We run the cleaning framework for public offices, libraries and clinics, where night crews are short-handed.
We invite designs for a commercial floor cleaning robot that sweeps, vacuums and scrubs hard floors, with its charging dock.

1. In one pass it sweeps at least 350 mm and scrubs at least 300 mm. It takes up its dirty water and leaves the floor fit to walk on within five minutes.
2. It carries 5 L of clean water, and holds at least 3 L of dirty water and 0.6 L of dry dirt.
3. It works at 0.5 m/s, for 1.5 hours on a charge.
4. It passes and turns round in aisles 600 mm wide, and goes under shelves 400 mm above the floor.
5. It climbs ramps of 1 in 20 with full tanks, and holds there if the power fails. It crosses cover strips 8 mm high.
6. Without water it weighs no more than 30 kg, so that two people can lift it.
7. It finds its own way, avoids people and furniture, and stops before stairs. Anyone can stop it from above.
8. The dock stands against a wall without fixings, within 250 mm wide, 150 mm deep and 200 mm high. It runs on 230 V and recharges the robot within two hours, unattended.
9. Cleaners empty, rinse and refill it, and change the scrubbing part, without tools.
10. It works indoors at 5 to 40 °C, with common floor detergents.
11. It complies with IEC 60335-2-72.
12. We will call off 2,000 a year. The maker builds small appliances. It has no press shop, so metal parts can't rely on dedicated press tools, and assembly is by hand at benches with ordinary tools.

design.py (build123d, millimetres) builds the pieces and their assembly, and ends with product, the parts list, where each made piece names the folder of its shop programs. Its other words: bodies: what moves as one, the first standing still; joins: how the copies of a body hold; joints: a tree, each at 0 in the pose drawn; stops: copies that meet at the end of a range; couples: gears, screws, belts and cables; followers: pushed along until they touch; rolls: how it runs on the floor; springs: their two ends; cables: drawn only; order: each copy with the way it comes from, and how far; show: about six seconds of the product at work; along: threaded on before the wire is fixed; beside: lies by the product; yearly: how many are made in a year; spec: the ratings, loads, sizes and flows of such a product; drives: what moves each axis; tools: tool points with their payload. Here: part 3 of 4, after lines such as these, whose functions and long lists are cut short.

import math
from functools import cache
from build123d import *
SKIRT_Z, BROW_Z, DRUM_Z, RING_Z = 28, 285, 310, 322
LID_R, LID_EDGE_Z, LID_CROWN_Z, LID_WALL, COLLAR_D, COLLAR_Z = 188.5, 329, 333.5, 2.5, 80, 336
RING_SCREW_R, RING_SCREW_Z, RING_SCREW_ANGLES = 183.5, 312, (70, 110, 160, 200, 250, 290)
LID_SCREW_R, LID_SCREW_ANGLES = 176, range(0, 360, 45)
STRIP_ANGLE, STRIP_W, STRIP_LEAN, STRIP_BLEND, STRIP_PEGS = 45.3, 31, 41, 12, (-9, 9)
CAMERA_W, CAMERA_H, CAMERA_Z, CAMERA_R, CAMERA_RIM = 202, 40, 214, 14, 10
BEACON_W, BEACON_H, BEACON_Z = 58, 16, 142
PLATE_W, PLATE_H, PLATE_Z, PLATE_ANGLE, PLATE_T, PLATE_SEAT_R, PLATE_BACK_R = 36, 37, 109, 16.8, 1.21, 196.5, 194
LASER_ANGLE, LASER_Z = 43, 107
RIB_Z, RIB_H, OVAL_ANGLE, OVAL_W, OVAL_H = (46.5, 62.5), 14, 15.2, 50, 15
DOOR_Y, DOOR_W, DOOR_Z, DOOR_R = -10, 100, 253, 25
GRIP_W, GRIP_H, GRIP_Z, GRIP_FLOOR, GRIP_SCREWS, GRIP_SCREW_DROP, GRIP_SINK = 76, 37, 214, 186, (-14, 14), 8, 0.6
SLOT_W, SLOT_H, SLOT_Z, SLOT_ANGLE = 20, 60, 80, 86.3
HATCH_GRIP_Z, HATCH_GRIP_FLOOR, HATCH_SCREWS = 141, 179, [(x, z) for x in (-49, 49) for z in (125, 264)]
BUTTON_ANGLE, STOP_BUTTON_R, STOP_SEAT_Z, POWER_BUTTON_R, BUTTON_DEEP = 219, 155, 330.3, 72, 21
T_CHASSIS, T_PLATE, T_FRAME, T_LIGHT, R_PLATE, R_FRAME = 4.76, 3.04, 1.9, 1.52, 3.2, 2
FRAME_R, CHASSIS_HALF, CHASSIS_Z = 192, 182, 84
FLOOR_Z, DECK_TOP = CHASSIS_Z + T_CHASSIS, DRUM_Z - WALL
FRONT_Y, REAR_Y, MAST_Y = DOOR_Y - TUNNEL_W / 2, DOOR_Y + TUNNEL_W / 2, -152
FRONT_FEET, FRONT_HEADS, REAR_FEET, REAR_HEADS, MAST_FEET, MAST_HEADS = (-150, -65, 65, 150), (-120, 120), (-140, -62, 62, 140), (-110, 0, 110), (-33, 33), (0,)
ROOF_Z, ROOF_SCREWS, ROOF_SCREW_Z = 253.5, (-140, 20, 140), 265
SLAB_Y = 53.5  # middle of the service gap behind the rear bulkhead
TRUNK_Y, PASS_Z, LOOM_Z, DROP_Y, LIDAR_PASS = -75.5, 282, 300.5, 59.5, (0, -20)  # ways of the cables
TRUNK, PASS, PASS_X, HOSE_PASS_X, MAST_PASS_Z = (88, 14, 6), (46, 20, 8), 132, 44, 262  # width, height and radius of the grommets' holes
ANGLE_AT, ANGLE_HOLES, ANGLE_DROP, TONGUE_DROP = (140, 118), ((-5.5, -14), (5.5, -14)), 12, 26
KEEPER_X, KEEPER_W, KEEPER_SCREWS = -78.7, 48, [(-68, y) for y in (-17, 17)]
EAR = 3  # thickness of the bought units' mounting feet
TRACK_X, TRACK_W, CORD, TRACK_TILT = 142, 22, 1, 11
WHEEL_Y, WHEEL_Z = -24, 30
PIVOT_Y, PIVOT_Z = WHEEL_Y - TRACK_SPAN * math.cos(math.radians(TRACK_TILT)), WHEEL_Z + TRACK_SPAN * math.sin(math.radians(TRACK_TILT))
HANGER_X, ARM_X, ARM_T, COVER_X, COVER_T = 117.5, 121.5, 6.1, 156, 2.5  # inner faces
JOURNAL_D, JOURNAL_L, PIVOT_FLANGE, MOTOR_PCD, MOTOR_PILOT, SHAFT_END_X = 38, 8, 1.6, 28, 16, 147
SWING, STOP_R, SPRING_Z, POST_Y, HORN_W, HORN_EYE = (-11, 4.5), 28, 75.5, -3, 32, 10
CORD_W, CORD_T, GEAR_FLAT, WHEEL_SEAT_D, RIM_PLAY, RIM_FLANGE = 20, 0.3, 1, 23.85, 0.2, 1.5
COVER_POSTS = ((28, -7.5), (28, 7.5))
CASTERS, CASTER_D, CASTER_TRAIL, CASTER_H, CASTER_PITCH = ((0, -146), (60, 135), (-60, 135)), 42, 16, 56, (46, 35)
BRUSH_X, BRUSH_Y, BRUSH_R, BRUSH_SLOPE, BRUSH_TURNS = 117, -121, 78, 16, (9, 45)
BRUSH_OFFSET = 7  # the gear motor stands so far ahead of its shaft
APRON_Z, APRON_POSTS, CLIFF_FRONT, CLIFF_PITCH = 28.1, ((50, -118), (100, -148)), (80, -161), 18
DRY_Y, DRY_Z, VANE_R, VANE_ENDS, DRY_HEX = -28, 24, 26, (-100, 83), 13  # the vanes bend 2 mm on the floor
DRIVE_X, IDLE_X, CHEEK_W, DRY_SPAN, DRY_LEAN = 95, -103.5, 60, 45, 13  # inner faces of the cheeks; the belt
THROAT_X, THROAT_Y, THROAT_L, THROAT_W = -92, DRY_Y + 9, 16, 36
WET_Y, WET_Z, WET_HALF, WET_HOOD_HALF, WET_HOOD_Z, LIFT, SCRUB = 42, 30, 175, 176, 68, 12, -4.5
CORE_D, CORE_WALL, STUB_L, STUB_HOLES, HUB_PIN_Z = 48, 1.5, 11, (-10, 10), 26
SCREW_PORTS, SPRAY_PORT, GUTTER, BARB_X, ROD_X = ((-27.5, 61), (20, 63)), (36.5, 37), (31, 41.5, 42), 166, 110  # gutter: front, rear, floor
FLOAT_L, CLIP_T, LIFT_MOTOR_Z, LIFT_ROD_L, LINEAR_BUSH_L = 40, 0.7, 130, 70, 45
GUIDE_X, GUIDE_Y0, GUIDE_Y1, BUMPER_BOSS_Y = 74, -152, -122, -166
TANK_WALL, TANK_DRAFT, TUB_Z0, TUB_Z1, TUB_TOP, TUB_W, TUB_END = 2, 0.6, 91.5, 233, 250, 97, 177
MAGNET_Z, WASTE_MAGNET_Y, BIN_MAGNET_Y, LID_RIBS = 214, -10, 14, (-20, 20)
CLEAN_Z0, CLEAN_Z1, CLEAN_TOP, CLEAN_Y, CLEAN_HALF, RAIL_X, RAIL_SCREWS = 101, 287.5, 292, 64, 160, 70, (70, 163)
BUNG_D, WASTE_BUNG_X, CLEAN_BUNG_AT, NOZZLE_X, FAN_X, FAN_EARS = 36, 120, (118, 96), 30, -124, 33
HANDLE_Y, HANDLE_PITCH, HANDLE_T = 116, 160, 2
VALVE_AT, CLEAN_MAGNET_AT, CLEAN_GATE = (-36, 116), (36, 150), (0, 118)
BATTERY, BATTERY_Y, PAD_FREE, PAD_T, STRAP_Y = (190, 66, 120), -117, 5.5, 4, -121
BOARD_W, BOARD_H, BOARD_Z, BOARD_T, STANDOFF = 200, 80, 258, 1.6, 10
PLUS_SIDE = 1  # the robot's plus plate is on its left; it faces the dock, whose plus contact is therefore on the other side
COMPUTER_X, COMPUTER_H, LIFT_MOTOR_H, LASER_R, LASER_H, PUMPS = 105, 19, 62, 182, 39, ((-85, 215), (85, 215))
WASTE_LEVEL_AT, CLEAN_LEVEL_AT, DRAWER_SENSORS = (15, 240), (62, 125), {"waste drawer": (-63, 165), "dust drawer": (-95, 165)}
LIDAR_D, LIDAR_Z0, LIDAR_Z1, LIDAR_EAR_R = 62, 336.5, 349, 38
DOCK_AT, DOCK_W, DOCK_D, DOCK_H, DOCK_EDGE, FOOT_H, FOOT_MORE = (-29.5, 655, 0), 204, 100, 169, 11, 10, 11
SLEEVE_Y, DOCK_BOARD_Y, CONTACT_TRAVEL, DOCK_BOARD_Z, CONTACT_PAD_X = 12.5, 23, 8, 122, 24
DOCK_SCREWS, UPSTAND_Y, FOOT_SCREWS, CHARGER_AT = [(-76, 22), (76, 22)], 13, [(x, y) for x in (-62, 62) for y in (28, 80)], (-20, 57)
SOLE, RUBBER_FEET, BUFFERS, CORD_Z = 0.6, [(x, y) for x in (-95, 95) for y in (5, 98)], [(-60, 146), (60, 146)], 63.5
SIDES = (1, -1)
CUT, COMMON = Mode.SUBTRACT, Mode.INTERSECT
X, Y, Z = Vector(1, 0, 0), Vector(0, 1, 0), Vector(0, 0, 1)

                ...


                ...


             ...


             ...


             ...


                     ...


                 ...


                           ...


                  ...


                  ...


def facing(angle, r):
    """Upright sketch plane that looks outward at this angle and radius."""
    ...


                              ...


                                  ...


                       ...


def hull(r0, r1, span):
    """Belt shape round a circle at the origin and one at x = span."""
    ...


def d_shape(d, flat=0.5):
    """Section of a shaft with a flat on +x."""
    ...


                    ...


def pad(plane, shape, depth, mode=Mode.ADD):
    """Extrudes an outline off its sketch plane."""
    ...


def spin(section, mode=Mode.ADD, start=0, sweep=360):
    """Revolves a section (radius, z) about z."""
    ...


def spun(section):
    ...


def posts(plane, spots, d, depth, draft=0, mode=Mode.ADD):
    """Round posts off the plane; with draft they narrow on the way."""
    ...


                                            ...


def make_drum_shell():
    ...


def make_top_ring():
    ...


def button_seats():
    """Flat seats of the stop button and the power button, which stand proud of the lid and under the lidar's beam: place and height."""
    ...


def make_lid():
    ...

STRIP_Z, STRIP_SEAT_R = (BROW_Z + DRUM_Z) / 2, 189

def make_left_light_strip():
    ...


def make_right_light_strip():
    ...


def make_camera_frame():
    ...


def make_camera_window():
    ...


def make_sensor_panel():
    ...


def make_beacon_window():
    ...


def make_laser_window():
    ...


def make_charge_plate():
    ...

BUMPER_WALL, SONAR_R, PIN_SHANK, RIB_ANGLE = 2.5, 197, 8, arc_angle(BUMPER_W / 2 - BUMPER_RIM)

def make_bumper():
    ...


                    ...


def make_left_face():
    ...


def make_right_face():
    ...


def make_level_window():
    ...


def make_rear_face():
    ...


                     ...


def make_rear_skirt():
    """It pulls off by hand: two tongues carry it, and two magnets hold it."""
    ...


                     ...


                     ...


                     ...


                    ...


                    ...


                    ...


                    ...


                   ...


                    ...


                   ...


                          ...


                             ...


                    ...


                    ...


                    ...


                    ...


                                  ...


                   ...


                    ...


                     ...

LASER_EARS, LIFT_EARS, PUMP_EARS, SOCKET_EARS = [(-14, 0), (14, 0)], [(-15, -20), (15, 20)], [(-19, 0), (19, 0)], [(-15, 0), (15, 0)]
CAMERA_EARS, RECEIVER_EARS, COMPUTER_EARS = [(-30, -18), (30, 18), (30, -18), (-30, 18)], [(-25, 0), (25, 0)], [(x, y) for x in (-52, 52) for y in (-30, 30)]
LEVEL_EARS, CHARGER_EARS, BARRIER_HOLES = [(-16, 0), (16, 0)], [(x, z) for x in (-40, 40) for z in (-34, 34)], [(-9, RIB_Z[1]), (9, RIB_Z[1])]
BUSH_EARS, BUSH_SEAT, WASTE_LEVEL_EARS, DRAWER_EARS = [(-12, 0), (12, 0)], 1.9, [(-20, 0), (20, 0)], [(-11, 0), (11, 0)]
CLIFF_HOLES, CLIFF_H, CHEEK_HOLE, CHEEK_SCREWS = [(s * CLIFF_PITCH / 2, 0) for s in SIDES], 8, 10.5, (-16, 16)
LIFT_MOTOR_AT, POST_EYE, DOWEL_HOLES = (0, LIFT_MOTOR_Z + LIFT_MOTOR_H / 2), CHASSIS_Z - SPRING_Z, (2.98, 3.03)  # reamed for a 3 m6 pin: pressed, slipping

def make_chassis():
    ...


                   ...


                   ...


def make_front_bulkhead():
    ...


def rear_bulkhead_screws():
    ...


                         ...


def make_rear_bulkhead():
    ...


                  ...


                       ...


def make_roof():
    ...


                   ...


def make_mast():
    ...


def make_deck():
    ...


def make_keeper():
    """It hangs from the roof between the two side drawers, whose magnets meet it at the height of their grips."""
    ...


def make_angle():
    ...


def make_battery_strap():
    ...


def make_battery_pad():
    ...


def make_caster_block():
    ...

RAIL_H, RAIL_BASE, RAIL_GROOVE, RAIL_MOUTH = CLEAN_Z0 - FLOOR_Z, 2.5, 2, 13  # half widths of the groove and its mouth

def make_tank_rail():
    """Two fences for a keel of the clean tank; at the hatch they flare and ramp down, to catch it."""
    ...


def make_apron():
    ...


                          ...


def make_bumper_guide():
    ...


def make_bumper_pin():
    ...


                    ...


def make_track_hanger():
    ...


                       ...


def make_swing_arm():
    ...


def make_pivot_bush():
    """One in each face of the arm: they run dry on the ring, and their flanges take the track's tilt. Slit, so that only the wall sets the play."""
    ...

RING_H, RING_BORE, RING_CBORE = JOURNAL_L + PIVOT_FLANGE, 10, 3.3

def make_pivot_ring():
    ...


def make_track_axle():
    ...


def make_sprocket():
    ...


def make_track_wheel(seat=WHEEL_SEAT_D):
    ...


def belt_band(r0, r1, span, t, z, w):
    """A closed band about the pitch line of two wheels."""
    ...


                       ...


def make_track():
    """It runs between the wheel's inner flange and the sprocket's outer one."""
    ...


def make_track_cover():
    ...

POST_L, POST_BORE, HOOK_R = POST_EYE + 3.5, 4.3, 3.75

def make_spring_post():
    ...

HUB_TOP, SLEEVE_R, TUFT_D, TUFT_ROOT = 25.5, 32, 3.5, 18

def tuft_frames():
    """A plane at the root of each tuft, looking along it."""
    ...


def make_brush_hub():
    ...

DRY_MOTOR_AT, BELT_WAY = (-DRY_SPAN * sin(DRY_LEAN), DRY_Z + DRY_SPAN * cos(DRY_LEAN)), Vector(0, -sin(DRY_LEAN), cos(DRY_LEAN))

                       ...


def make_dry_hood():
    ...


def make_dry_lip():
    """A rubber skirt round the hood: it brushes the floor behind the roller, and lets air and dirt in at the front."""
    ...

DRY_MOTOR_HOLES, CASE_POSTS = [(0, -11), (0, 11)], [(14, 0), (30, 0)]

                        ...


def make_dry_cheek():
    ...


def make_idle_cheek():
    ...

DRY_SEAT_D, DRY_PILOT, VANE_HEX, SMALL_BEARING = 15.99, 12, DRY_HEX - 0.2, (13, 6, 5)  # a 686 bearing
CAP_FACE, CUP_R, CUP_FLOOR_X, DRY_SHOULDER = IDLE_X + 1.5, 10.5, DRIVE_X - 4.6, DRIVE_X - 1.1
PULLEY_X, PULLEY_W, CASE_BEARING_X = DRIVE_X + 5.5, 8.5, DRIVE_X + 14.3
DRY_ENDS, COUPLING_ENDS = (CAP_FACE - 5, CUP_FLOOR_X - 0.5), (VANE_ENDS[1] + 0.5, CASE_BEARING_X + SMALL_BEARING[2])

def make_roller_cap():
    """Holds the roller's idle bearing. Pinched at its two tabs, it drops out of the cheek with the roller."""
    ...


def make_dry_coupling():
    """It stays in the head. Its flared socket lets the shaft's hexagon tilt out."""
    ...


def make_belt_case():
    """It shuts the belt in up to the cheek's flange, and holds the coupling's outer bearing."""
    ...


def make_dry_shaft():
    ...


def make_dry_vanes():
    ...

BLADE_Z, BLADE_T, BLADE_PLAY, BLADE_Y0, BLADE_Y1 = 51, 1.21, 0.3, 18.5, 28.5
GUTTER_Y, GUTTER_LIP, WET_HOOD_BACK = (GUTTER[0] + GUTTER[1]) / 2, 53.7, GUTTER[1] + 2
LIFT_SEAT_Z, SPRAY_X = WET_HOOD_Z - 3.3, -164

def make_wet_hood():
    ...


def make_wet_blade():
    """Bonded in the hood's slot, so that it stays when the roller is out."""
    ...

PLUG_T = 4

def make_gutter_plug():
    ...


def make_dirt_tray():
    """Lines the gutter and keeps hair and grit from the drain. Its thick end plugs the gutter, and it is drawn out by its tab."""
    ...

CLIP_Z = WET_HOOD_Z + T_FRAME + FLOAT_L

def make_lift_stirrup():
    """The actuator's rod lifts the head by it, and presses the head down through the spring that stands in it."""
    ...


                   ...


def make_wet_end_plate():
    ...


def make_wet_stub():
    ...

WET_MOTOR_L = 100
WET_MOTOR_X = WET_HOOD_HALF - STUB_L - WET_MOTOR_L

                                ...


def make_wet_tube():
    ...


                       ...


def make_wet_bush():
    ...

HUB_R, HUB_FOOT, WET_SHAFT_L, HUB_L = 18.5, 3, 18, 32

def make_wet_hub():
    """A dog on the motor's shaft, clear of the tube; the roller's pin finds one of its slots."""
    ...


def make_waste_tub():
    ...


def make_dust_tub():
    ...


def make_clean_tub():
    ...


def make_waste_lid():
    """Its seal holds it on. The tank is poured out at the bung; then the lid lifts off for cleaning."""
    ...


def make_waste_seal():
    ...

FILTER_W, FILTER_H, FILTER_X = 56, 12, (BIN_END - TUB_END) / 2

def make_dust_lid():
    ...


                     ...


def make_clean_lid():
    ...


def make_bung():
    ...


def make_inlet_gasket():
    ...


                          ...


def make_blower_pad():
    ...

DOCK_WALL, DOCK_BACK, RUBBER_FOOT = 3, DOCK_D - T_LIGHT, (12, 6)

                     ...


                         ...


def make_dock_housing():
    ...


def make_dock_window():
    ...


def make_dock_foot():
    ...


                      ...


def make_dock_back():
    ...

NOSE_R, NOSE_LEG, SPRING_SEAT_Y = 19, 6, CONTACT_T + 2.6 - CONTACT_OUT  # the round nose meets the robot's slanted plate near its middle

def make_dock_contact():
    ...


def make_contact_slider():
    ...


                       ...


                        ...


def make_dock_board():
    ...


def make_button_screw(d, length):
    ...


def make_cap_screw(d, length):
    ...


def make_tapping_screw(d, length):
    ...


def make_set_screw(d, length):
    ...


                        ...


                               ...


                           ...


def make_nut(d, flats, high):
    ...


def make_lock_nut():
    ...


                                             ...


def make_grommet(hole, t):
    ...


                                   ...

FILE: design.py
@cache
def make_flanged_ring(): return spun([(5.35, 0), (9, 0), (9, 1.1), (8, 1.1), (8, 5), (5.35, 5)])


@cache
def make_e_clip(groove, outer, t):
    with BuildPart() as clip:
        add(tube(outer, groove, 0, t))
        pad(Plane.XY, box(0, outer, -0.4 * groove, 0.4 * groove), t, CUT)
    return clip.part


@cache
def make_round(d, high):
    with BuildPart() as piece:
        posts(Plane.XY, [(0, 0)], d, high)
    return piece.part


SPACER_L = CHASSIS_Z - APRON_Z - T_FRAME


@cache
def make_spacer():
    with BuildPart() as spacer:
        pad(Plane.XY, hexagon(7), SPACER_L)
        holes(Plane.XY, [(0, 0)], 4, 10)
        holes(at_z(SPACER_L), [(0, 0)], 4, -10)
    return spacer.part


# ======== Bought units. A motor's face is z = 0 and its shaft points to +z.
def motor_case(d, length, pilot, shaft, front=(), rear=(), offset=0):
    with BuildPart() as case:
        add(Pos(0, offset) * spun([(0, -length), (d / 2, -length, 1), (d / 2, -0.45 * length), (d / 2 - 0.3, -0.44 * length), (d / 2, -0.43 * length), (d / 2, 0), (0, 0)]))
        posts(Plane.XY, [(0, 0)], pilot, 1.8)
        holes(at_z(2), [(0, 0)], shaft + 0.06, -14)
        for plane, spots, depth in ((Plane.XY, front, -9), (at_z(-length), rear, 9)):
            if spots:
                holes(plane, spots, 3, depth)
    return case.part


def motor_shaft(d, length, tap=0, flat=0.5):
    with BuildPart() as shaft:
        posts(at_z(-11.9), [(0, 0)], d, 11.9 + length)
        pad(at_z(3), box(d / 2 - flat, d, -d, d), length, CUT)
        if tap:
            holes(at_z(length), [(0, 0)], tap, -8)
    return shaft.part


TRACK_MOTOR_L, BRUSH_MOTOR_L, DRY_MOTOR_L, PLUG_L = 108, 50, 72, 21
TRACK_SHAFT_L, BRUSH_SHAFT_L = SHAFT_END_X - HANGER_X, APRON_Z + T_FRAME - HUB_TOP + 6
BRUSH_MOTOR_HOLES, WET_MOTOR_HOLES = both([(8.5, BRUSH_OFFSET)]), [(x, 0) for x in STUB_HOLES]


@cache
def make_track_motor(): return motor_case(36, TRACK_MOTOR_L, MOTOR_PILOT, 8, motor_screws())


@cache
def make_track_motor_shaft(): return motor_shaft(8, TRACK_SHAFT_L, 4, GEAR_FLAT)


@cache
def make_brush_motor(): return motor_case(25, BRUSH_MOTOR_L, 8, 6, BRUSH_MOTOR_HOLES, offset=BRUSH_OFFSET)


@cache
def make_brush_motor_shaft(): return motor_shaft(6, BRUSH_SHAFT_L, 3)


@cache
def make_dry_motor(): return motor_case(28, DRY_MOTOR_L, DRY_PILOT, 6, DRY_MOTOR_HOLES)


@cache
def make_dry_motor_shaft(): return motor_shaft(6, PULLEY_X + PULLEY_W - DRIVE_X)


@cache
def make_wet_motor():
    with BuildPart() as motor:
        add(motor_case(36, WET_MOTOR_L, 16, 8, rear=WET_MOTOR_HOLES))
        posts(at_z(-WET_MOTOR_L), [(0, 0)], 8, -PLUG_L)  # its M8 plug, out through stub and end plate
    return motor.part


@cache
def make_wet_motor_shaft(): return motor_shaft(8, WET_SHAFT_L, 4, GEAR_FLAT)


SOCKET_BORE, SOCKET_RISER = 6.5, (6, 16)  # the riser's place along the socket, and its height

@cache
def make_motor_socket():
    with BuildPart() as socket:
        spin([(4, 0), (5.2, 0), (5.2, 10.2, 1), (0, 10.2), (0, SOCKET_BORE + 0.5), (4, SOCKET_BORE + 0.5)])
        posts(at_y(4.2), [(0, SOCKET_RISER[0])], 6, 4.2 - SOCKET_RISER[1])
    return socket.part


PULLEY_R, BELT_T = 16 * 3 / 2 / math.pi, 0.8  # 16 teeth of 3 mm pitch


@cache
def make_pulley(flanged):
    r = PULLEY_R - BELT_T / 2
    with BuildPart() as pulley:
        posts(Plane.XY, [(0, 0)], 2 * r, PULLEY_W)
        for z in (0, PULLEY_W - 1) if flanged else ():
            posts(at_z(z), [(0, 0)], 2 * r + 3.6, 1)
        pad(Plane.XY, d_shape(6.05), PULLEY_W, CUT)
    return pulley.part


@cache
def make_belt(): return belt_band(PULLEY_R, PULLEY_R, DRY_SPAN, BELT_T, -3, 6)


@cache
def make_caster_plate():
    with BuildPart() as plate:
        pad(at_z(CASTER_H), centred(CASTER_PITCH[0] + 11, CASTER_PITCH[1] + 11, 5.5), -3)
        posts(at_z(CASTER_H - 3), [(0, 0)], 30, -5.9)
        holes(at_z(CASTER_H - 9), [(0, 0)], 16.1, 6)
        holes(at_z(CASTER_H), oblong(*CASTER_PITCH), 4.5, -3)
    return plate.part


@cache
def make_caster_fork():
    axle, top = (CASTER_TRAIL, CASTER_D / 2), CASTER_H - 9
    with BuildPart() as fork:
        pad(at_x(-18), [(-14, top), (-12, 26, 8), (CASTER_TRAIL + 6, 8, 10), (CASTER_TRAIL + 14, 26, 10), (18, top)], 36)
        pad(at_x(-15.5), box(-20, 40, 0, top - 4), 31, CUT)
        posts(at_x(-18.5), [axle], 6, 37)
        posts(at_z(top), [(0, 0)], 16, 5.9)
    return fork.part


@cache
def make_caster_wheel():
    r = CASTER_D / 2
    with BuildPart() as wheel:
        spin([(3.05, -15), (r, -15, 2.5), (r, -4, 2.5), (7, -4), (7, 4), (r, 4, 2.5), (r, 15, 2.5), (3.05, 15)])
    return wheel.part


def add_housing(body, high, ears, d=3.4):
    """A unit's case on z = 0, with a foot out to each of its M3 screws."""
    pad(Plane.XY, body, high)
    for x, y in ears:
        pad(Plane.XY, hull(4, 3.99, math.hypot(x, y)).rotate(Axis.Z, math.degrees(math.atan2(y, x))), EAR)
    holes(Plane.XY, ears, d, EAR)


def housed(body, high, ears, d=3.4):
    with BuildPart() as unit:
        add_housing(body, high, ears, d)
    return unit.part


@cache
def make_lift_motor():
    with BuildPart() as case:
        add_housing(centred(19, LIFT_MOTOR_H, 2), 19, LIFT_EARS)
        holes(at_y(-LIFT_MOTOR_H / 2), [(0, SLAB_Y - REAR_Y - T_PLATE)], 8.06, -LIFT - 21)
    return case.part


@cache
def make_lift_motor_rod():
    with BuildPart() as rod:
        spin([(0, -6), (3.4, -6), (4, -5.4), (4, LIFT_MOTOR_Z + 20 - CLIP_Z), (0, LIFT_MOTOR_Z + 20 - CLIP_Z)])
        spin(box(3, 5, 0, CLIP_T + 0.04), CUT)  # groove for a DIN 6799 clip
    return rod.part


@cache
def make_lift_rod():
    with BuildPart() as rod:
        spin([(0, 0), (3.99, 0), (3.99, LIFT_ROD_L - 0.6), (3.4, LIFT_ROD_L), (0, LIFT_ROD_L)])
        holes(Plane.XY, [(0, 0)], 4, 10)
    return rod.part


@cache
def make_linear_bush():
    """The long type, with two ball cages: it takes the moment of the roller's drag."""
    with BuildPart() as bush:
        pad(Plane.XY, disc(32), 5)
        pad(Plane.XY, centred(32, 21), 5, COMMON)
        posts(Plane.XY, [(0, 0)], 15, LINEAR_BUSH_L)
        holes(Plane.XY, BUSH_EARS, 3.5, 5)
        holes(at_z(BUSH_SEAT), BUSH_EARS, 6, 5)
        holes(Plane.XY, [(0, 0)], 8.02, LINEAR_BUSH_L)
    return bush.part


PUMP_H, PORT_OUT = 60, 8


@cache
def make_pump():
    with BuildPart() as pump:
        add_housing(centred(28, PUMP_H, 3), 19, PUMP_EARS)
        posts(at_y(PUMP_H / 2 + PORT_OUT), [(0, 10)], 4.5, PUMP_H + 2 * PORT_OUT)
    return pump.part


@cache
def make_water_socket():
    with BuildPart() as socket:
        add_housing(disc(18), 17, SOCKET_EARS)
        posts(at_y(21), [(0, 10)], 4.5, 14)
        holes(at_z(17), [(0, 0)], 9.05, -12)
        holes(at_z(17), [(0, 0)], 13, -2.5, 40)
    return socket.part


@cache
def make_tank_valve():
    with BuildPart() as valve:
        spin([(2.5, -7), (5.95, -7), (5.95, 0), (7, 0), (7, 0.8), (4.5, 0.8), (4.5, 10), (3.8, 11), (2.5, 11)])
    return valve.part


BARB_TOP = 28


@cache
def make_barb(d, dip):
    with BuildPart() as barb:
        spin([(1.5, -dip), (d / 2 - 0.04, -dip), (d / 2 - 0.04, 0), (4, 0), (4, 3), (2.5, 3), (2.5, BARB_TOP - 6), (2.8, BARB_TOP - 6), (2, BARB_TOP), (1.5, BARB_TOP)])
    return barb.part


ELBOW_Y, ELBOW_H = 5, 20


@cache
def make_spray_barb():
    with BuildPart() as elbow:
        posts(at_y(0), [(0, 0)], 4.42, 5)
        posts(at_y(0), [(0, 0)], 8, -ELBOW_Y - 4)
        posts(Plane.XY, [(0, ELBOW_Y)], 5, ELBOW_H)
        holes(at_y(-5), [(0, 0)], 3, -ELBOW_Y - 6.5)
        holes(Plane.XY, [(0, ELBOW_Y)], 2.8, ELBOW_H)
    return elbow.part


@cache
def make_handle():
    with BuildPart() as strap:
        pad(Plane.XY, centred(HANDLE_PITCH + 20, 20, 8), HANDLE_T)
        holes(Plane.XY, both([(HANDLE_PITCH / 2, 0)]), 3.2, HANDLE_T)
    return strap.part


NOZZLE_H = PASS_Z - ROOF_Z - T_LIGHT


@cache
def make_nozzle():
    with BuildPart() as elbow:
        spin([(0, -4), (4, -4), (4, 0), (7, 0), (7, 3), (4, 3), (4, NOZZLE_H + 4), (0, NOZZLE_H + 4)])
        posts(at_y(0), [(0, NOZZLE_H)], 5, -16)
        holes(at_z(-4), [(0, 0)], 3, NOZZLE_H + 5.5)
        holes(at_y(0), [(0, NOZZLE_H)], 2.8, -16)
    return elbow.part


@cache
def make_blower():
    with BuildPart() as blower:
        add_housing(disc(80), 28, square(FAN_EARS))
        pad(at_z(3), box(0, 56, -22, 14, 2), 25)
        posts(at_z(28), [(0, 0)], 50, 12)
        holes(Plane.XY, [(0, 0)], 36, 20)
        pad(at_x(56), box(-19, 11, 6, 25), -50, CUT)
    return blower.part


@cache
def make_filter():
    with BuildPart() as pleats:
        pad(Plane.XY, centred(FILTER_W, FILTER_W, 3), -FILTER_H)
        for x in range(-22, 23, 4):
            pad(at_y(25), [(x - 1.4, -FILTER_H), (x + 1.4, -FILTER_H), (x, -2)], 50, CUT)
    return pleats.part


@cache
def make_battery():
    with BuildPart() as pack:
        pad(Plane.XY, centred(BATTERY[0], BATTERY[1], 6), BATTERY[2])
        fillet(pack.edges().group_by(Axis.Z)[-1], 3)
    return pack.part


@cache
def make_computer():
    with BuildPart() as unit:
        add_housing(centred(94, 70, 3), COMPUTER_H, COMPUTER_EARS)
        for y in range(-27, 28, 6):
            pad(at_z(COMPUTER_H), centred(58, 3.5, 0, -21, y), -5, CUT)
    return unit.part


@cache
def make_depth_camera():
    with BuildPart() as camera:
        add_housing(centred(90, 25, 10), 25, CAMERA_EARS)
        holes(at_z(25), [(-28, 0), (0, 0), (28, 0)], 12, -1)
    return camera.part


@cache
def make_receiver(): return housed(centred(38, 14, 3), 30, RECEIVER_EARS)


@cache
def make_line_laser(): return housed(centred(17, 12, 2), LASER_H, LASER_EARS)


@cache
def make_level_sensor(): return housed(centred(22, 20, 3), 18, LEVEL_EARS)


@cache
def make_waste_level_sensor():
    with BuildPart() as sensor:
        add_housing(centred(22, 20, 3), 18, WASTE_LEVEL_EARS)
        pad(Plane.XY, centred(20, 18, 3), 0.1 - T_PLATE)  # its sensing face
    return sensor.part


@cache
def make_drawer_sensor():
    with BuildPart() as sensor:
        add_housing(centred(13, 10, 2), 8, DRAWER_EARS)
        holes(Plane.XY, [(0, 0)], 6, 1)
    return sensor.part


@cache
def make_charger():
    with BuildPart() as unit:
        add_housing(centred(150, 58, 4), 52, CHARGER_EARS, 3)
        pad(at_x(75), centred(20, 11.5, 5.5, CORD_Z - CHARGER_AT[1], 10), -15, CUT)  # IEC C8 inlet, in line with the housing's notch
    return unit.part


@cache
def make_cliff_sensor():
    with BuildPart() as sensor:
        pad(Plane.XY, centred(CLIFF_PITCH + 7, 12, 3), CLIFF_H)
        holes(Plane.XY, CLIFF_HOLES, 3, CLIFF_H)
        holes(Plane.XY, [(0, 0)], 7, 1)
    return sensor.part


@cache
def make_light_barrier():
    with BuildPart() as fork:
        add_housing(centred(11, 10, 1), 12, [(x, 0) for x, z in BARRIER_HOLES])
        pad(Plane.XY, centred(6.4, 6.4), 9, CUT)
    return fork.part


@cache
def make_sonar():
    with BuildPart() as sensor:
        pad(Plane.XY, centred(OVAL_W + 1.5, OVAL_H + 1.5, OVAL_H / 2), -2)
        pad(at_z(-2), centred(38, 13, 4), -7)
    return sensor.part


@cache
def make_lidar_base():
    high = LIDAR_Z0 - DECK_TOP - 0.5
    with BuildPart() as base:
        add_housing(disc(LIDAR_D + 2), high, lidar_screws())
        holes(at_z(high), [(0, 0)], 30.1, -8)
    return base.part


@cache
def make_lidar_head():
    high = LIDAR_Z1 - LIDAR_Z0
    with BuildPart() as head:
        spin([(0, -8.4), (15, -8.4), (15, 0), (LIDAR_D / 2, 0), (LIDAR_D / 2, high, 1.5), (0, high)])
        for angle in (-38, 27):  # the laser's and the receiver's eye
            holes(facing(angle, LIDAR_D / 2), [(0, high / 2 - 0.5)], 10, -3)
    return head.part


@cache
def make_push_button(d, high, deep):
    with BuildPart() as button:
        spin([(0, -deep), (8, -deep), (8, 0), (10, 0), (10, 0.3 * high), (d / 2, 0.4 * high), (d / 2, high, 0.3 * high), (0, high)])
    return button.part


@cache
def make_stud(d):
    with BuildPart() as stud:
        spin([(0, 0), (d / 2 + 0.3, 0), (d / 2 + 0.3, -0.8), (d / 2, -0.8), (d / 2, -12), (0, -12)])
    return stud.part


@cache
def make_tuft(): return make_round(TUFT_D, (BRUSH_R - TUFT_ROOT) / cos(BRUSH_SLOPE))


# ======== Places
def on(plane, spots): return [plane.location * Pos(x, y) for x, y in spots]
def seats(points, way): return [Plane(p, z_dir=way).location for p in points]
def from_above(z, spots): return on(at_z(z), spots)
def from_below(z, spots): return seats([(x, y, z) for x, y in spots], -Z)
def from_front(y, spots): return on(at_y(y), spots)
def from_behind(y, spots): return seats([(x, y, z) for x, z in spots], Y)
def from_side(s, x, spots, way=1): return seats([(s * x, y, z) for y, z in spots], X * s * way)
def outward(s, x, y, z, along=Y): return Plane((s * x, y, z), along, X * s).location
def inward(s, x, y, z, along=Y): return Plane((s * x, y, z), along, X * -s).location
def turned(s): return Rot(0, 0, 90 - 90 * s)
def on_rear_bulkhead(x, z): return Plane((x, REAR_Y + T_PLATE, z), -X, Y).location
def on_mast(z): return at_y(MAST_Y - T_PLATE).location * Pos(0, z)
def plate_seat(s, r): return facing(s * PLATE_ANGLE, r).location * Pos(0, PLATE_Z)
def light_board(s): return facing(s * STRIP_ANGLE, STRIP_SEAT_R - BOARD_T).location * Pos(0, STRIP_Z)
def brush(s): return Location((s * BRUSH_X, BRUSH_Y, 0), (0, 0, BRUSH_TURNS[s < 0]))
def grip_seats(angle, spots): return on(facing(angle, GRIP_FLOOR - GRIP_SINK), spots)
def docked(places): return [DOCK * p for p in places]


DOCK, PIVOT, WHEEL = Pos(*DOCK_AT), (PIVOT_Y, PIVOT_Z), (WHEEL_Y, WHEEL_Z)
TRACK_WAY = Vector(0, cos(TRACK_TILT), -sin(TRACK_TILT))
RING_X, ROOF_TOP, APRON_TOP, BOARD_Y = HANGER_X + T_PLATE, ROOF_Z + T_LIGHT, APRON_Z + T_FRAME, FRONT_Y - STANDOFF
PLATE_X, WET_AXIS, DRY_AXIS, DRY_MOTOR_AXIS = WET_HOOD_HALF + T_PLATE, (WET_Y, WET_Z), (DRY_Y, DRY_Z), (DRY_Y + DRY_MOTOR_AT[0], DRY_MOTOR_AT[1])
SOCKET_X, SPRAY_AT, DRAIN_AT = WET_MOTOR_X + WET_MOTOR_L + PLUG_L - SOCKET_BORE, (SPRAY_X, WET_Y + WET_HOOD_BACK, SPRAY_PORT[1]), (BARB_X, WET_Y + GUTTER_Y)
HORN_POST = (PIVOT_Y + HORN_EYE, SPRING_Z)
SPRING_X, SPRING_Y0, SPRING_Y1 = ARM_X + ARM_T + POST_EYE, HORN_POST[0] - HOOK_R, POST_Y + HOOK_R  # the hooks bear on the far sides of the posts' grooves
TRACK_SPRING, BUMPER_SPRING = (14, 2.5, SPRING_Y1 - SPRING_Y0), (8.4, 0.5, GUIDE_Y0 - BUMPER_BOSS_Y)  # outside, wire, fitted length
CONTACT_SPRING, FLOAT_SPRING = (9.6, 0.8, DOCK_BOARD_Y - SPRING_SEAT_Y), (11.5, 1.3, FLOAT_L)
BEARING_X = [TRACK_X - TRACK_W / 2, TRACK_X + TRACK_W / 2 - 6]
ROOF_NUTS = {"under": from_below(ROOF_Z, fan_screws() + computer_screws()), "front": from_behind(FRONT_Y + T_LIGHT, roof_screws()), "rear": from_front(REAR_Y - T_LIGHT, roof_screws())}
GROMMETS = [*from_front(FRONT_Y - T_PLATE, both([(PASS_X, PASS_Z)])), on_rear_bulkhead(HOSE_PASS_X, PASS_Z), on_rear_bulkhead(PASS_X, PASS_Z), on_mast(MAST_PASS_Z)]

# Screws by size and by what they hold
SCREWS = {
    "Screw M3x6": {
        "bushes": from_above(FLOOR_Z + BUSH_SEAT, bush_screws()),
        "lift": from_behind(REAR_Y + T_PLATE + EAR, lift_motor_screws()),
        "rails": from_above(FLOOR_Z + RAIL_BASE, rail_screws()),
        "keeper": from_above(ROOF_TOP, KEEPER_SCREWS),
        "drawers": from_front(FRONT_Y - T_PLATE - EAR, drawer_screws()),
        "angles": from_below(CHASSIS_Z - T_FRAME, angle_screws()),
        "deck": from_above(DECK_TOP, head_screws()),
        "lasers": from_above(FLOOR_Z + EAR, spots_of(laser_places(), LASER_EARS)),
        "roof front": from_front(FRONT_Y - T_PLATE, roof_screws()),
        "roof rear": from_behind(REAR_Y + T_PLATE, roof_screws()),
        "computer": from_above(ROOF_TOP + EAR, computer_screws()),
        "water": from_behind(REAR_Y + T_PLATE + EAR, rear_bulkhead_screws()),
        "mast": from_front(MAST_Y - T_PLATE - EAR, mast_screws()),
        "board": from_front(BOARD_Y - BOARD_T, board_posts()),
        "lidar": from_above(DECK_TOP + EAR, lidar_screws()),
        "dry motor": from_side(1, DRIVE_X + T_PLATE, around((DRY_Y, 0), dry_motor_screws())),
        "belt case": from_side(1, DRIVE_X + T_PLATE + 3, around((DRY_Y, 0), along_belt(CASE_POSTS))),
        "charger": docked(from_behind(DOCK_D, charger_screws())),
        **{f"barrier {s}": from_behind(GUIDE_Y1 + EAR, around((s * GUIDE_X, 0), BARRIER_HOLES)) for s in SIDES},
        **{f"apron {s}": from_below(APRON_Z, [(s * x, y) for x, y in brush_motor_screws() + front_cliff_screws()]) for s in SIDES},
        **{f"brush {s}": from_below(HUB_TOP - 8, [(s * BRUSH_X, BRUSH_Y)]) for s in SIDES}},
    "Screw M3x8": {
        "ring": from_above(RING_SCREW_Z, [polar(RING_SCREW_R, a) for a in RING_SCREW_ANGLES]),
        "idle stub": from_side(-1, PLATE_X, around((WET_Y, 0), stub_screws())),
        "cliffs": from_above(FLOOR_Z, spots_of(cliff_places(), CLIFF_HOLES)),
        "blower": from_above(ROOF_TOP + 2 + EAR, fan_screws()),
        **{f"cover {s}": from_side(s, ARM_X + ARM_T + 2, around(PIVOT, [along_track(*p) for p in COVER_POSTS])) for s in SIDES}},
    "Screw M3x20": {"wet motor": from_side(1, PLATE_X, around((WET_Y, 0), stub_screws()))},
    "Cap screw M3x16": {f"motor {s}": from_side(s, RING_X + RING_H - RING_CBORE, around(PIVOT, motor_screws())) for s in SIDES},
    "Screw M4x6": {"strap": from_above(FLOOR_Z + T_LIGHT, strap_screws())},
    "Screw M4x8": {
        "front feet": from_above(FLOOR_Z + T_PLATE, tab_spots(FRONT_FEET, (), ())),
        "rear feet": from_above(FLOOR_Z + T_PLATE, tab_spots((), REAR_FEET, ())),
        "mast feet": from_above(FLOOR_Z + T_PLATE, tab_spots((), (), MAST_FEET)),
        "wet hub": from_side(1, WET_MOTOR_X - WET_SHAFT_L - 2, [WET_AXIS], -1),
        "hangers": from_below(CHASSIS_Z - T_PLATE, hanger_screws()),
        "cheeks": from_above(FLOOR_Z, cheek_screws()),
        "guides": from_below(CHASSIS_Z - T_PLATE, guide_screws()),
        "aprons": from_below(APRON_Z, both(APRON_POSTS)),
        **{f"sprocket {s}": from_side(s, SHAFT_END_X + 2, [PIVOT]) for s in SIDES}},  # the flat drives; this screw only keeps the sprocket on
    "Screw M4x10": {
        "spacers": from_above(FLOOR_Z, both(APRON_POSTS)),
        "rods": from_below(LIFT_SEAT_Z, both([(ROD_X, SLAB_Y)])),
        "lift rod": from_below(LIFT_SEAT_Z, [(0, SLAB_Y)]),
        "plate": from_side(1, PLATE_X, around((WET_Y, 0), SCREW_PORTS))},
    "Screw M4x16": {"posts": from_below(CHASSIS_Z - POST_L, spring_posts()), **{f"horn {s}": from_side(s, ARM_X + ARM_T + POST_L, [HORN_POST]) for s in SIDES}},
    "Screw M4x35": {"casters": from_below(CASTER_H - 3, caster_screws())},
    "Cap screw M5x10": {f"stop {s}": from_side(s, RING_X, around(PIVOT, [(0, STOP_R)])) for s in SIDES},
    "Screw M6x16": {f"axle {s}": from_side(s, ARM_X, [WHEEL], -1) for s in SIDES},
    "Tapping screw 2.2x6.5": {f"light {s}": [light_board(s) * Location((x, 0, 0), (180, 0, 0)) for x in STRIP_PEGS] for s in SIDES},
    "Tapping screw 2.9x9.5": {
        "lid": from_above(RING_Z + 2.5, [polar(LID_SCREW_R, a) for a in LID_SCREW_ANGLES]),
        "waste": grip_seats(90, grip_screws(DOOR_Y)),
        "dust": grip_seats(-90, grip_screws(-DOOR_Y)),
        "clean": grip_seats(180, HATCH_SCREWS),
        "handle": from_above(CLEAN_TOP + HANDLE_T, handle_screws()),
        "dock board": docked(from_behind(DOCK_BOARD_Y + BOARD_T, dock_board_screws())),
        "dock foot": docked(from_above(FOOT_H + T_LIGHT, FOOT_SCREWS)),
        "dock back": docked(from_behind(UPSTAND_Y + T_LIGHT, DOCK_SCREWS))},
    "Tapping screw 2.9x13": {"hood": from_above(FLOOR_Z, tower_screws())},
}


def screwed(size, screw): return [place * screw for places in SCREWS[size].values() for place in places]


def screws(*uses):
    """Names of the screws that serve these uses."""
    return [f"{size}-{k + 1}" for size, groups in SCREWS.items() for k, use in enumerate(u for u, places in groups.items() for _ in places) if use in uses]


def coil(outer, wire, length): return make_ring(outer, outer - 2 * wire, length)


if __name__ == "__main__":
    here = Location()
    assembly = Compound(children=[
        here * make_chassis(),  # Chassis-1
        here * make_drum_shell(),  # Drum shell-1
        here * make_top_ring(),  # Top ring-1
        here * make_lid(),  # Lid-1
        Rot(0, 0, STRIP_ANGLE) * make_left_light_strip(),  # Left light strip-1
        Rot(0, 0, -STRIP_ANGLE) * make_right_light_strip(),  # Right light strip-1
        *[light_board(s) * make_light_board() for s in SIDES],  # Light board
        here * make_camera_frame(),  # Camera frame-1
        here * make_camera_window(),  # Camera window-1
        here * make_sensor_panel(),  # Sensor panel-1
        here * make_beacon_window(),  # Beacon window-1
        *[Rot(0, 0, s * LASER_ANGLE) * make_laser_window() for s in SIDES],  # Laser window
        *[plate_seat(s, PLATE_SEAT_R) * make_charge_plate() for s in SIDES],  # Charge plate
        plate_seat(PLUS_SIDE, PLATE_SEAT_R) * make_stud(6),  # Weld stud M6-1
        plate_seat(-PLUS_SIDE, PLATE_SEAT_R) * make_stud(4),  # Weld stud M4-1
        plate_seat(PLUS_SIDE, PLATE_BACK_R - 4) * make_ring(12, 6.4, 0.8),  # Terminal ring M6-1
        plate_seat(-PLUS_SIDE, PLATE_BACK_R - 4) * make_ring(9, 4.3, 0.8),  # Terminal ring M4-1
        plate_seat(PLUS_SIDE, PLATE_BACK_R - 4.5) * make_ring(12, 6.4, 0.5),  # Spring washer M6-1
        plate_seat(-PLUS_SIDE, PLATE_BACK_R - 4.5) * make_ring(9, 4.3, 0.5),  # Spring washer M4-1
        *[plate_seat(PLUS_SIDE, PLATE_BACK_R - back) * make_nut(6, 10, 3.2) for back in (3.2, 7.7)],  # Nut M6
        *[plate_seat(-PLUS_SIDE, PLATE_BACK_R - back) * make_nut(4, 7, 3.2) for back in (3.2, 7.7)],  # Nut M4
        here * make_rear_skirt(),  # Rear skirt-1
        Pos(*button_seats()[0][0], STOP_SEAT_Z) * make_push_button(30, 10, BUTTON_DEEP),  # Stop button-1
        Pos(*button_seats()[1][0], LID_CROWN_Z) * make_push_button(21, 4, BUTTON_DEEP),  # Power button-1
        *[Pos(*at, z - LID_WALL - 4) * make_nut(16, 19, 4) for at, z in button_seats()],  # Button nut
        Pos(0, 0, DECK_TOP) * make_lidar_base(),  # Lidar base-1
        Pos(0, 0, LIDAR_Z0) * make_lidar_head(),  # Lidar head-1
        here * make_bumper(),  # Bumper-1
        *[facing(s * OVAL_ANGLE, SONAR_R).location * Pos(0, RIB_Z[0]) * make_sonar() for s in SIDES],  # Ultrasonic sensor
        *[p * make_bumper_pin() for p in from_behind(BUMPER_BOSS_Y, both([(GUIDE_X, RIB_Z[1])]))],  # Bumper pin
        *[p * coil(*BUMPER_SPRING) for p in from_behind(BUMPER_BOSS_Y, both([(GUIDE_X, RIB_Z[1])]))],  # Bumper spring
        *[Plane((s * GUIDE_X, GUIDE_Y0 + T_PLATE, RIB_Z[1]), Z, Y).location * make_e_clip(4, 9, 0.7) for s in SIDES],  # Bumper clip
        *[Pos(s * GUIDE_X, 0) * make_bumper_guide() for s in SIDES],  # Bumper guide
        *[Plane((s * GUIDE_X, GUIDE_Y1, RIB_Z[1]), X, Y).location * make_light_barrier() for s in SIDES],  # Light barrier
        here * make_front_bulkhead(),  # Front bulkhead-1
        here * make_rear_bulkhead(),  # Rear bulkhead-1
        here * make_roof(),  # Roof-1
        here * make_mast(),  # Mast-1
        here * make_deck(),  # Deck-1
        *[p * make_clinch_nut(3, 4.2, 6.3, 1.5) for p in ROOF_NUTS["under"] + ROOF_NUTS["front"] + ROOF_NUTS["rear"]],  # Clinch nut M3
        *[p * make_grommet(PASS, T_PLATE) for p in GROMMETS],  # Grommet
        Plane((0, TRUNK_Y, CHASSIS_Z), X, -Z).location * make_grommet(TRUNK, T_CHASSIS),  # Trunk grommet-1
        here * make_keeper(),  # Keeper-1
        *[p * make_angle() for p in angle_places()],  # Angle
        Pos(0, SLAB_Y, WET_HOOD_Z + T_FRAME) * make_clinch_nut(4, 5.4, 7.9, 2),  # Clinch nut M4-1
        *[Pos(s * RAIL_X, 0, FLOOR_Z) * make_tank_rail() for s in SIDES],  # Tank rail
        Pos(0, BATTERY_Y, FLOOR_Z) * make_battery_pad(),  # Battery pad-1
        Pos(0, BATTERY_Y, FLOOR_Z + PAD_T) * make_battery(),  # Battery-1
        Pos(0, STRAP_Y, FLOOR_Z) * make_battery_strap(),  # Battery strap-1
        *[p * make_ring(4.2, 3, STANDOFF) for p in from_front(FRONT_Y, board_posts())],  # Standoff
        at_y(BOARD_Y).location * Pos(0, BOARD_Z) * make_main_board(),  # Main board-1
        Pos(COMPUTER_X, DOOR_Y, ROOF_TOP) * make_computer(),  # Computer-1
        on_mast(CAMERA_Z) * make_depth_camera(),  # Depth camera-1
        on_mast(BEACON_Z) * make_receiver(),  # Dock receiver-1
        *[p * make_line_laser() for p in laser_places()],  # Line laser
        *[p * make_cliff_sensor() for p in from_above(APRON_TOP, both([CLIFF_FRONT])) + cliff_places()],  # Cliff sensor
        *[p * make_drawer_sensor() for p in from_front(FRONT_Y - T_PLATE, DRAWER_SENSORS.values())],  # Drawer sensor
        *[Pos(x, y, CASTER_H) * make_caster_block() for x, y in CASTERS],  # Caster block
        *[Pos(x, y) * make_caster_plate() for x, y in CASTERS],  # Caster plate
        *[Pos(x, y) * make_caster_fork() for x, y in CASTERS],  # Caster fork
        *[outward(1, x, y + CASTER_TRAIL, CASTER_D / 2) * make_caster_wheel() for x, y in CASTERS],  # Caster wheel
        *[Pos(0, *PIVOT) * turned(s) * make_track_hanger() for s in SIDES],  # Track hanger
        *[p * make_dowel(3, 8) for p in from_below(FLOOR_Z - 0.2, hanger_dowels())],  # Hanger dowel
        *[outward(s, HANGER_X, *PIVOT) * make_track_motor() for s in SIDES],  # Track motor
        *[outward(s, HANGER_X, *PIVOT, TRACK_WAY) * make_track_motor_shaft() for s in SIDES],  # Track motor shaft
        *[outward(s, RING_X, *PIVOT) * make_pivot_ring() for s in SIDES],  # Pivot ring
        *[inward(s, HANGER_X, PIVOT_Y, PIVOT_Z + STOP_R) * make_lock_nut() for s in SIDES],  # Lock nut M5
        *[outward(1, x, *PIVOT) * make_swing_arm() for x in (ARM_X, -ARM_X - ARM_T)],  # Swing arm
        *[p * make_pivot_bush() for s in SIDES for p in (outward(s, ARM_X, *PIVOT), inward(s, ARM_X + ARM_T, *PIVOT))],  # Pivot bush
        *[outward(s, ARM_X + ARM_T, *WHEEL) * make_track_axle() for s in SIDES],  # Track axle
        *[outward(s, x, *WHEEL) * make_ring(15.8, 12, 6) for s in SIDES for x in BEARING_X],  # Wheel bearing inner
        *[outward(s, x, *WHEEL) * make_ring(24, 15.9, 6) for s in SIDES for x in BEARING_X],  # Wheel bearing outer
        *[outward(s, TRACK_X + TRACK_W / 2 + 0.15, *WHEEL, -Z) * make_e_clip(9, 18.5, 1.1) for s in SIDES],  # Axle clip
        *[outward(s, TRACK_X, *PIVOT, TRACK_WAY) * make_sprocket() for s in SIDES],  # Sprocket
        *[outward(s, TRACK_X, *WHEEL, TRACK_WAY) * make_track_wheel() for s in SIDES],  # Track wheel
        *[outward(s, TRACK_X, *PIVOT, TRACK_WAY) * make_track() for s in SIDES],  # Track
        *[outward(s, TRACK_X, *PIVOT, TRACK_WAY) * make_track_cord() for s in SIDES],  # Track cord
        *[outward(s, COVER_X, *PIVOT, TRACK_WAY) * make_track_cover() for s in SIDES],  # Track cover
        *[p * make_spring_post() for p in from_below(CHASSIS_Z, spring_posts()) + [outward(s, ARM_X + ARM_T, *HORN_POST) for s in SIDES]],  # Spring post
        *[p * coil(*TRACK_SPRING) for p in from_behind(SPRING_Y0, both([(SPRING_X, SPRING_Z)]))],  # Track spring
        *[p * make_apron() for p in (Pos(0, 0, APRON_Z), Location((0, 0, APRON_TOP), (0, 180, 0)))],  # Apron
        *[p * make_spacer() for p in from_above(APRON_TOP, both(APRON_POSTS))],  # Spacer
        *[Location((s * BRUSH_X, BRUSH_Y, APRON_TOP), (180, 0, 0)) * make_brush_motor() for s in SIDES],  # Brush motor
        *[brush(s) * Location((0, 0, APRON_TOP), (180, 0, 0)) * make_brush_motor_shaft() for s in SIDES],  # Brush motor shaft
        *[brush(s) * make_brush_hub() for s in SIDES],  # Brush hub
        *[brush(s) * frame.location * make_tuft() for s in SIDES for frame in tuft_frames()],  # Tuft
        Pos(0, DRY_Y) * make_dry_hood(),  # Dry hood-1

        Pos(0, DRY_Y) * make_dry_lip(),  # Dry lip-1
        Pos(DRIVE_X, DRY_Y) * make_dry_cheek(),  # Dry cheek-1
        Pos(IDLE_X, DRY_Y) * turned(-1) * make_idle_cheek(),  # Idle cheek-1
        outward(1, DRY_SHOULDER, *DRY_AXIS) * make_ring(10.6, 8, 5),  # Dry bearing inner-1
        outward(1, DRY_SHOULDER, *DRY_AXIS) * make_flanged_ring(),  # Dry bearing outer-1
        *[outward(1, x, *DRY_AXIS) * make_ring(8.2, *SMALL_BEARING[1:]) for x in (CASE_BEARING_X, DRY_ENDS[0])],  # Small bearing inner
        *[outward(1, x, *DRY_AXIS) * make_ring(SMALL_BEARING[0], 8.3, SMALL_BEARING[2]) for x in (CASE_BEARING_X, DRY_ENDS[0])],  # Small bearing outer
        outward(1, 0, *DRY_AXIS) * make_dry_shaft(),  # Dry shaft-1
        outward(1, 0, *DRY_AXIS) * make_dry_vanes(),  # Dry vanes-1
        outward(1, 0, *DRY_AXIS) * make_dry_coupling(),  # Dry coupling-1
        outward(-1, 0, *DRY_AXIS, -Y) * make_roller_cap(),  # Roller cap-1
        outward(1, DRIVE_X, *DRY_MOTOR_AXIS, BELT_WAY) * make_dry_motor(),  # Dry motor-1
        outward(1, DRIVE_X, *DRY_MOTOR_AXIS) * make_dry_motor_shaft(),  # Dry motor shaft-1
        outward(1, PULLEY_X, *DRY_MOTOR_AXIS) * make_pulley(True),  # Motor pulley-1
        outward(1, PULLEY_X, *DRY_AXIS) * make_pulley(False),  # Roller pulley-1
        outward(1, PULLEY_X + PULLEY_W / 2, *DRY_AXIS, BELT_WAY) * make_belt(),  # Belt-1
        outward(1, DRIVE_X + T_PLATE, *DRY_AXIS, BELT_WAY) * make_belt_case(),  # Belt case-1
        Pos(THROAT_X, THROAT_Y, FLOOR_Z) * make_inlet_gasket(),  # Inlet gasket-1
        Pos(FAN_X, DOOR_Y, ROOF_Z) * make_outlet_gasket(),  # Outlet gasket-1
        Pos(FAN_X, DOOR_Y, ROOF_TOP) * make_blower_pad(),  # Blower pad-1
        Pos(FAN_X, DOOR_Y, ROOF_TOP + 2) * make_blower(),  # Blower-1
        Pos(0, WET_Y) * make_wet_hood(),  # Wet hood-1
        Pos(0, WET_Y, BLADE_Z) * make_wet_blade(),  # Wet blade-1
        outward(1, WET_HOOD_HALF - PLUG_T, WET_Y, 0) * make_gutter_plug(),  # Gutter plug-1
        Pos(0, WET_Y) * make_dirt_tray(),  # Dirt tray-1
        *[outward(s, WET_HOOD_HALF - 0.5, WET_Y + SPRAY_PORT[0], SPRAY_PORT[1]) * make_set_screw(4, 4) for s in SIDES],  # Spray plug
        *[p * make_thumb_screw() for p in from_side(-1, PLATE_X, around((WET_Y, 0), SCREW_PORTS))],  # Thumb screw
        *[outward(1, x, WET_Y, 0) * make_wet_end_plate() for x in (WET_HOOD_HALF, -PLATE_X)],  # Wet end plate
        *[outward(s, WET_HOOD_HALF - STUB_L, *WET_AXIS, along) * make_wet_stub() for s, along in zip(SIDES, (Y, Z))],  # Wet stub
        *[inward(s, WET_HALF - 1, *WET_AXIS) * make_ring(33.5, 30, 7) for s in SIDES],  # Wet bearing inner
        *[inward(s, WET_HALF - 1, *WET_AXIS) * make_ring(42, 33.6, 7) for s in SIDES],  # Wet bearing outer
        *[inward(s, WET_HALF, *WET_AXIS) * make_wet_bush() for s in SIDES],  # Wet bush
        outward(1, 0, *WET_AXIS) * make_wet_tube(),  # Wet tube-1
        outward(1, 0, *WET_AXIS) * make_wet_sleeve(),  # Wet sleeve-1
        inward(1, WET_MOTOR_X, *WET_AXIS) * make_wet_hub(),  # Wet hub-1
        Plane((WET_MOTOR_X - HUB_PIN_Z, WET_Y - CORE_D / 2, WET_Z), z_dir=Y).location * make_dowel(4, CORE_D),  # Hub pin-1
        inward(1, WET_MOTOR_X, *WET_AXIS) * make_wet_motor(),  # Wet motor-1
        inward(1, WET_MOTOR_X, *WET_AXIS) * make_wet_motor_shaft(),  # Wet motor shaft-1
        outward(1, SOCKET_X, *WET_AXIS) * make_motor_socket(),  # Motor socket-1
        *[Pos(s * ROD_X, SLAB_Y, WET_HOOD_Z) * make_lift_rod() for s in SIDES],  # Lift rod
        *[Pos(s * ROD_X, SLAB_Y, FLOOR_Z) * make_linear_bush() for s in SIDES],  # Linear bush
        on_rear_bulkhead(*LIFT_MOTOR_AT) * make_lift_motor(),  # Lift motor-1
        Pos(0, SLAB_Y, CLIP_Z) * make_lift_motor_rod(),  # Lift motor rod-1
        Pos(0, SLAB_Y, CLIP_Z) * make_e_clip(6, 12, CLIP_T),  # Lift clip-1
        Pos(0, SLAB_Y, WET_HOOD_Z) * make_lift_stirrup(),  # Lift stirrup-1
        Pos(0, SLAB_Y, CLIP_Z - FLOAT_L) * coil(*FLOAT_SPRING),  # Float spring-1
        Pos(*SPRAY_AT) * make_spray_barb(),  # Spray barb-1
        Pos(*DRAIN_AT, WET_HOOD_Z) * make_barb(4.5, WET_HOOD_Z - GUTTER[2] - 2),  # Drain tube-1
        *[on_rear_bulkhead(*at) * make_pump() for at in PUMPS],  # Pump
        on_rear_bulkhead(*CLEAN_LEVEL_AT) * make_level_sensor(),  # Level sensor-1
        on_rear_bulkhead(*WASTE_LEVEL_AT) * make_waste_level_sensor(),  # Waste level sensor-1
        on_rear_bulkhead(*VALVE_AT) * make_water_socket(),  # Water socket-1
        Pos(NOZZLE_X, DOOR_Y, ROOF_TOP) * make_nozzle(),  # Waste nozzle-1
        Pos(NOZZLE_X, DOOR_Y, ROOF_Z - 2.3) * make_nut(8, 11, 2.3),  # Nozzle nut-1
        here * make_waste_tub(),  # Waste tub-1
        here * make_waste_lid(),  # Waste lid-1
        here * make_waste_seal(),  # Waste seal-1
        here * make_left_face(),  # Left face-1
        here * make_dust_tub(),  # Dust tub-1
        here * make_dust_lid(),  # Dust lid-1
        Pos(FILTER_X, DOOR_Y, TUB_TOP - TANK_WALL) * make_filter(),  # Filter-1
        here * make_right_face(),  # Right face-1
        *[Rot(0, 0, s * SLOT_ANGLE) * make_level_window() for s in SIDES],  # Level window
        here * make_clean_tub(),  # Clean tub-1
        here * make_clean_lid(),  # Clean lid-1
        Pos(0, HANDLE_Y, CLEAN_TOP) * make_handle(),  # Handle-1
        here * make_rear_face(),  # Rear face-1
        from_front(CLEAN_Y - 2, [VALVE_AT])[0] * make_tank_valve(),  # Tank valve-1
        *[Pos(*at) * make_bung() for at in ((WASTE_BUNG_X, DOOR_Y, TUB_TOP), (*CLEAN_BUNG_AT, CLEAN_TOP))],  # Bung
        *[p * make_round(10, 3) for p in (outward(1, KEEPER_X + T_FRAME, WASTE_MAGNET_Y, MAGNET_Z), inward(1, KEEPER_X, BIN_MAGNET_Y, MAGNET_Z), *from_behind(ANGLE_AT[1], skirt_magnets()))],  # Magnet
        on_rear_bulkhead(*CLEAN_MAGNET_AT) * make_round(15, 3),  # Rear magnet-1
        DOCK * make_dock_housing(),  # Dock housing-1
        DOCK * make_dock_window(),  # Dock window-1
        DOCK * make_dock_foot(),  # Dock foot-1
        DOCK * make_dock_back(),  # Dock back-1
        *[p * make_rubber_foot(*RUBBER_FOOT) for p in docked(from_above(RUBBER_FOOT[1], RUBBER_FEET))],  # Rubber foot
        *[p * make_round(20, FOOT_MORE) for p in docked(from_behind(DOCK_D, BUFFERS))],  # Wall buffer
        DOCK * at_y(DOCK_BOARD_Y + BOARD_T).location * Pos(0, DOCK_BOARD_Z) * make_dock_board(),  # Dock board-1
        DOCK * at_y(DOCK_BACK).location * Pos(*CHARGER_AT) * make_charger(),  # Charger-1
        *[DOCK * Pos(x, 0, z) * make_contact_slider() for x, z in contact_spots()],  # Contact slider
        *[DOCK * Pos(x, 0, z) * make_dock_contact() for x, z in contact_spots()],  # Dock contact
        *[p * coil(*CONTACT_SPRING) for p in docked(from_front(DOCK_BOARD_Y, contact_spots()))],  # Contact spring
        *screwed("Screw M3x6", make_button_screw(3, 6)),  # Screw M3x6
        *screwed("Screw M3x8", make_button_screw(3, 8)),  # Screw M3x8
        *screwed("Screw M3x20", make_button_screw(3, 20)),  # Screw M3x20
        *screwed("Cap screw M3x16", make_cap_screw(3, 16)),  # Cap screw M3x16
        *screwed("Screw M4x6", make_button_screw(4, 6)),  # Screw M4x6
        *screwed("Screw M4x8", make_button_screw(4, 8)),  # Screw M4x8
        *screwed("Screw M4x10", make_button_screw(4, 10)),  # Screw M4x10
        *screwed("Screw M4x16", make_button_screw(4, 16)),  # Screw M4x16
        *screwed("Screw M4x35", make_button_screw(4, 35)),  # Screw M4x35
        *screwed("Cap screw M5x10", make_cap_screw(5, 10)),  # Cap screw M5x10
        *screwed("Screw M6x16", make_button_screw(6, 16)),  # Screw M6x16
        *screwed("Tapping screw 2.2x6.5", make_tapping_screw(2.2, 6.5)),  # Tapping screw 2.2x6.5
        *screwed("Tapping screw 2.9x9.5", make_tapping_screw(2.9, 9.5)),  # Tapping screw 2.9x9.5
        *screwed("Tapping screw 2.9x13", make_tapping_screw(2.9, 13)),  # Tapping screw 2.9x13
    ])


# ======== Product
WHITE, GREY, BLACK, SMOKED = "#f3f3f1 plastic", "#3d3d42 plastic", "black plastic", "#0d0d10 plastic"
STEEL, STAINLESS = "galvanised steel DX51D", "stainless steel 303"
MADE = {
    ("PC-ABS", WHITE): "Drum shell, Left face, Right face, Rear face, Rear skirt, Track cover",
    ("PC-ABS V0", WHITE): "Sensor panel",
    ("PC-ABS", GREY): "Top ring, Lid",
    ("PC-ABS V0", "#dfe1ea plastic"): "Dock housing, Dock foot",
    ("ABS", "#4a4a4f plastic"): "Bumper",
    ("ABS", "#d9731f paint"): "Camera frame",
    ("ABS", BLACK): "Dry hood",
    ("ABS", "clear"): "Waste tub, Waste lid, Dust tub, Dust lid, Clean tub, Clean lid",
    ("PC", "#6f95ff plastic"): "Left light strip, Right light strip",
    ("PC", SMOKED): "Camera window, Beacon window, Laser window, Level window, Dock window",
    ("PA6-GF30", BLACK): "Caster block, Contact slider, Belt case",
    ("PBT-GF30", BLACK): "Sprocket, Wet hub, Dry coupling",
    ("acetal (POM)", BLACK): "Track wheel, Pivot bush, Roller cap, Tank rail",
    ("TPU", BLACK): "Brush hub, Dirt tray",
    ("rubber EPDM", "black rubber"): "Track, Bung, Dry lip, Dry vanes, Blower pad, Gutter plug, Waste seal",
    ("foam", "#2c2c2e plastic"): "Battery pad, Inlet gasket, Outlet gasket",
    ("foam", "#4b5068 plastic"): "Wet sleeve",
    (STEEL, "zinc steel"): "Chassis, Front bulkhead, Rear bulkhead, Roof, Mast, Deck, Keeper, Angle, Battery strap, Bumper guide, Lift stirrup, Dock back",
    (STEEL, "black paint"): "Apron, Track hanger, Dry cheek, Idle cheek",
    ("mild steel S235", "black paint"): "Swing arm",
    ("stainless steel 304", "stainless steel"): "Wet blade",
    (STAINLESS, "stainless steel"): "Track axle, Bumper pin, Spring post",
    ("phosphor bronze", "bronze"): "Pivot ring",
    ("phosphor bronze", "nickel"): "Dock contact",
    ("brass C260", "nickel"): "Charge plate",
    ("aluminium 6061-T6", "anodised aluminium"): "Dry shaft, Wet stub, Wet bush, Wet tube",
    ("aluminium 6063-T6", "black anodised aluminium"): "Wet hood",
    ("aluminium 5052-H32", "#f3f3f1 paint"): "Wet end plate",
    ("stainless steel 304", "stainless"): "Track spring, Bumper spring, Contact spring, Float spring",
    ("FR4", "green plastic"): "Main board, Light board, Dock board",
}
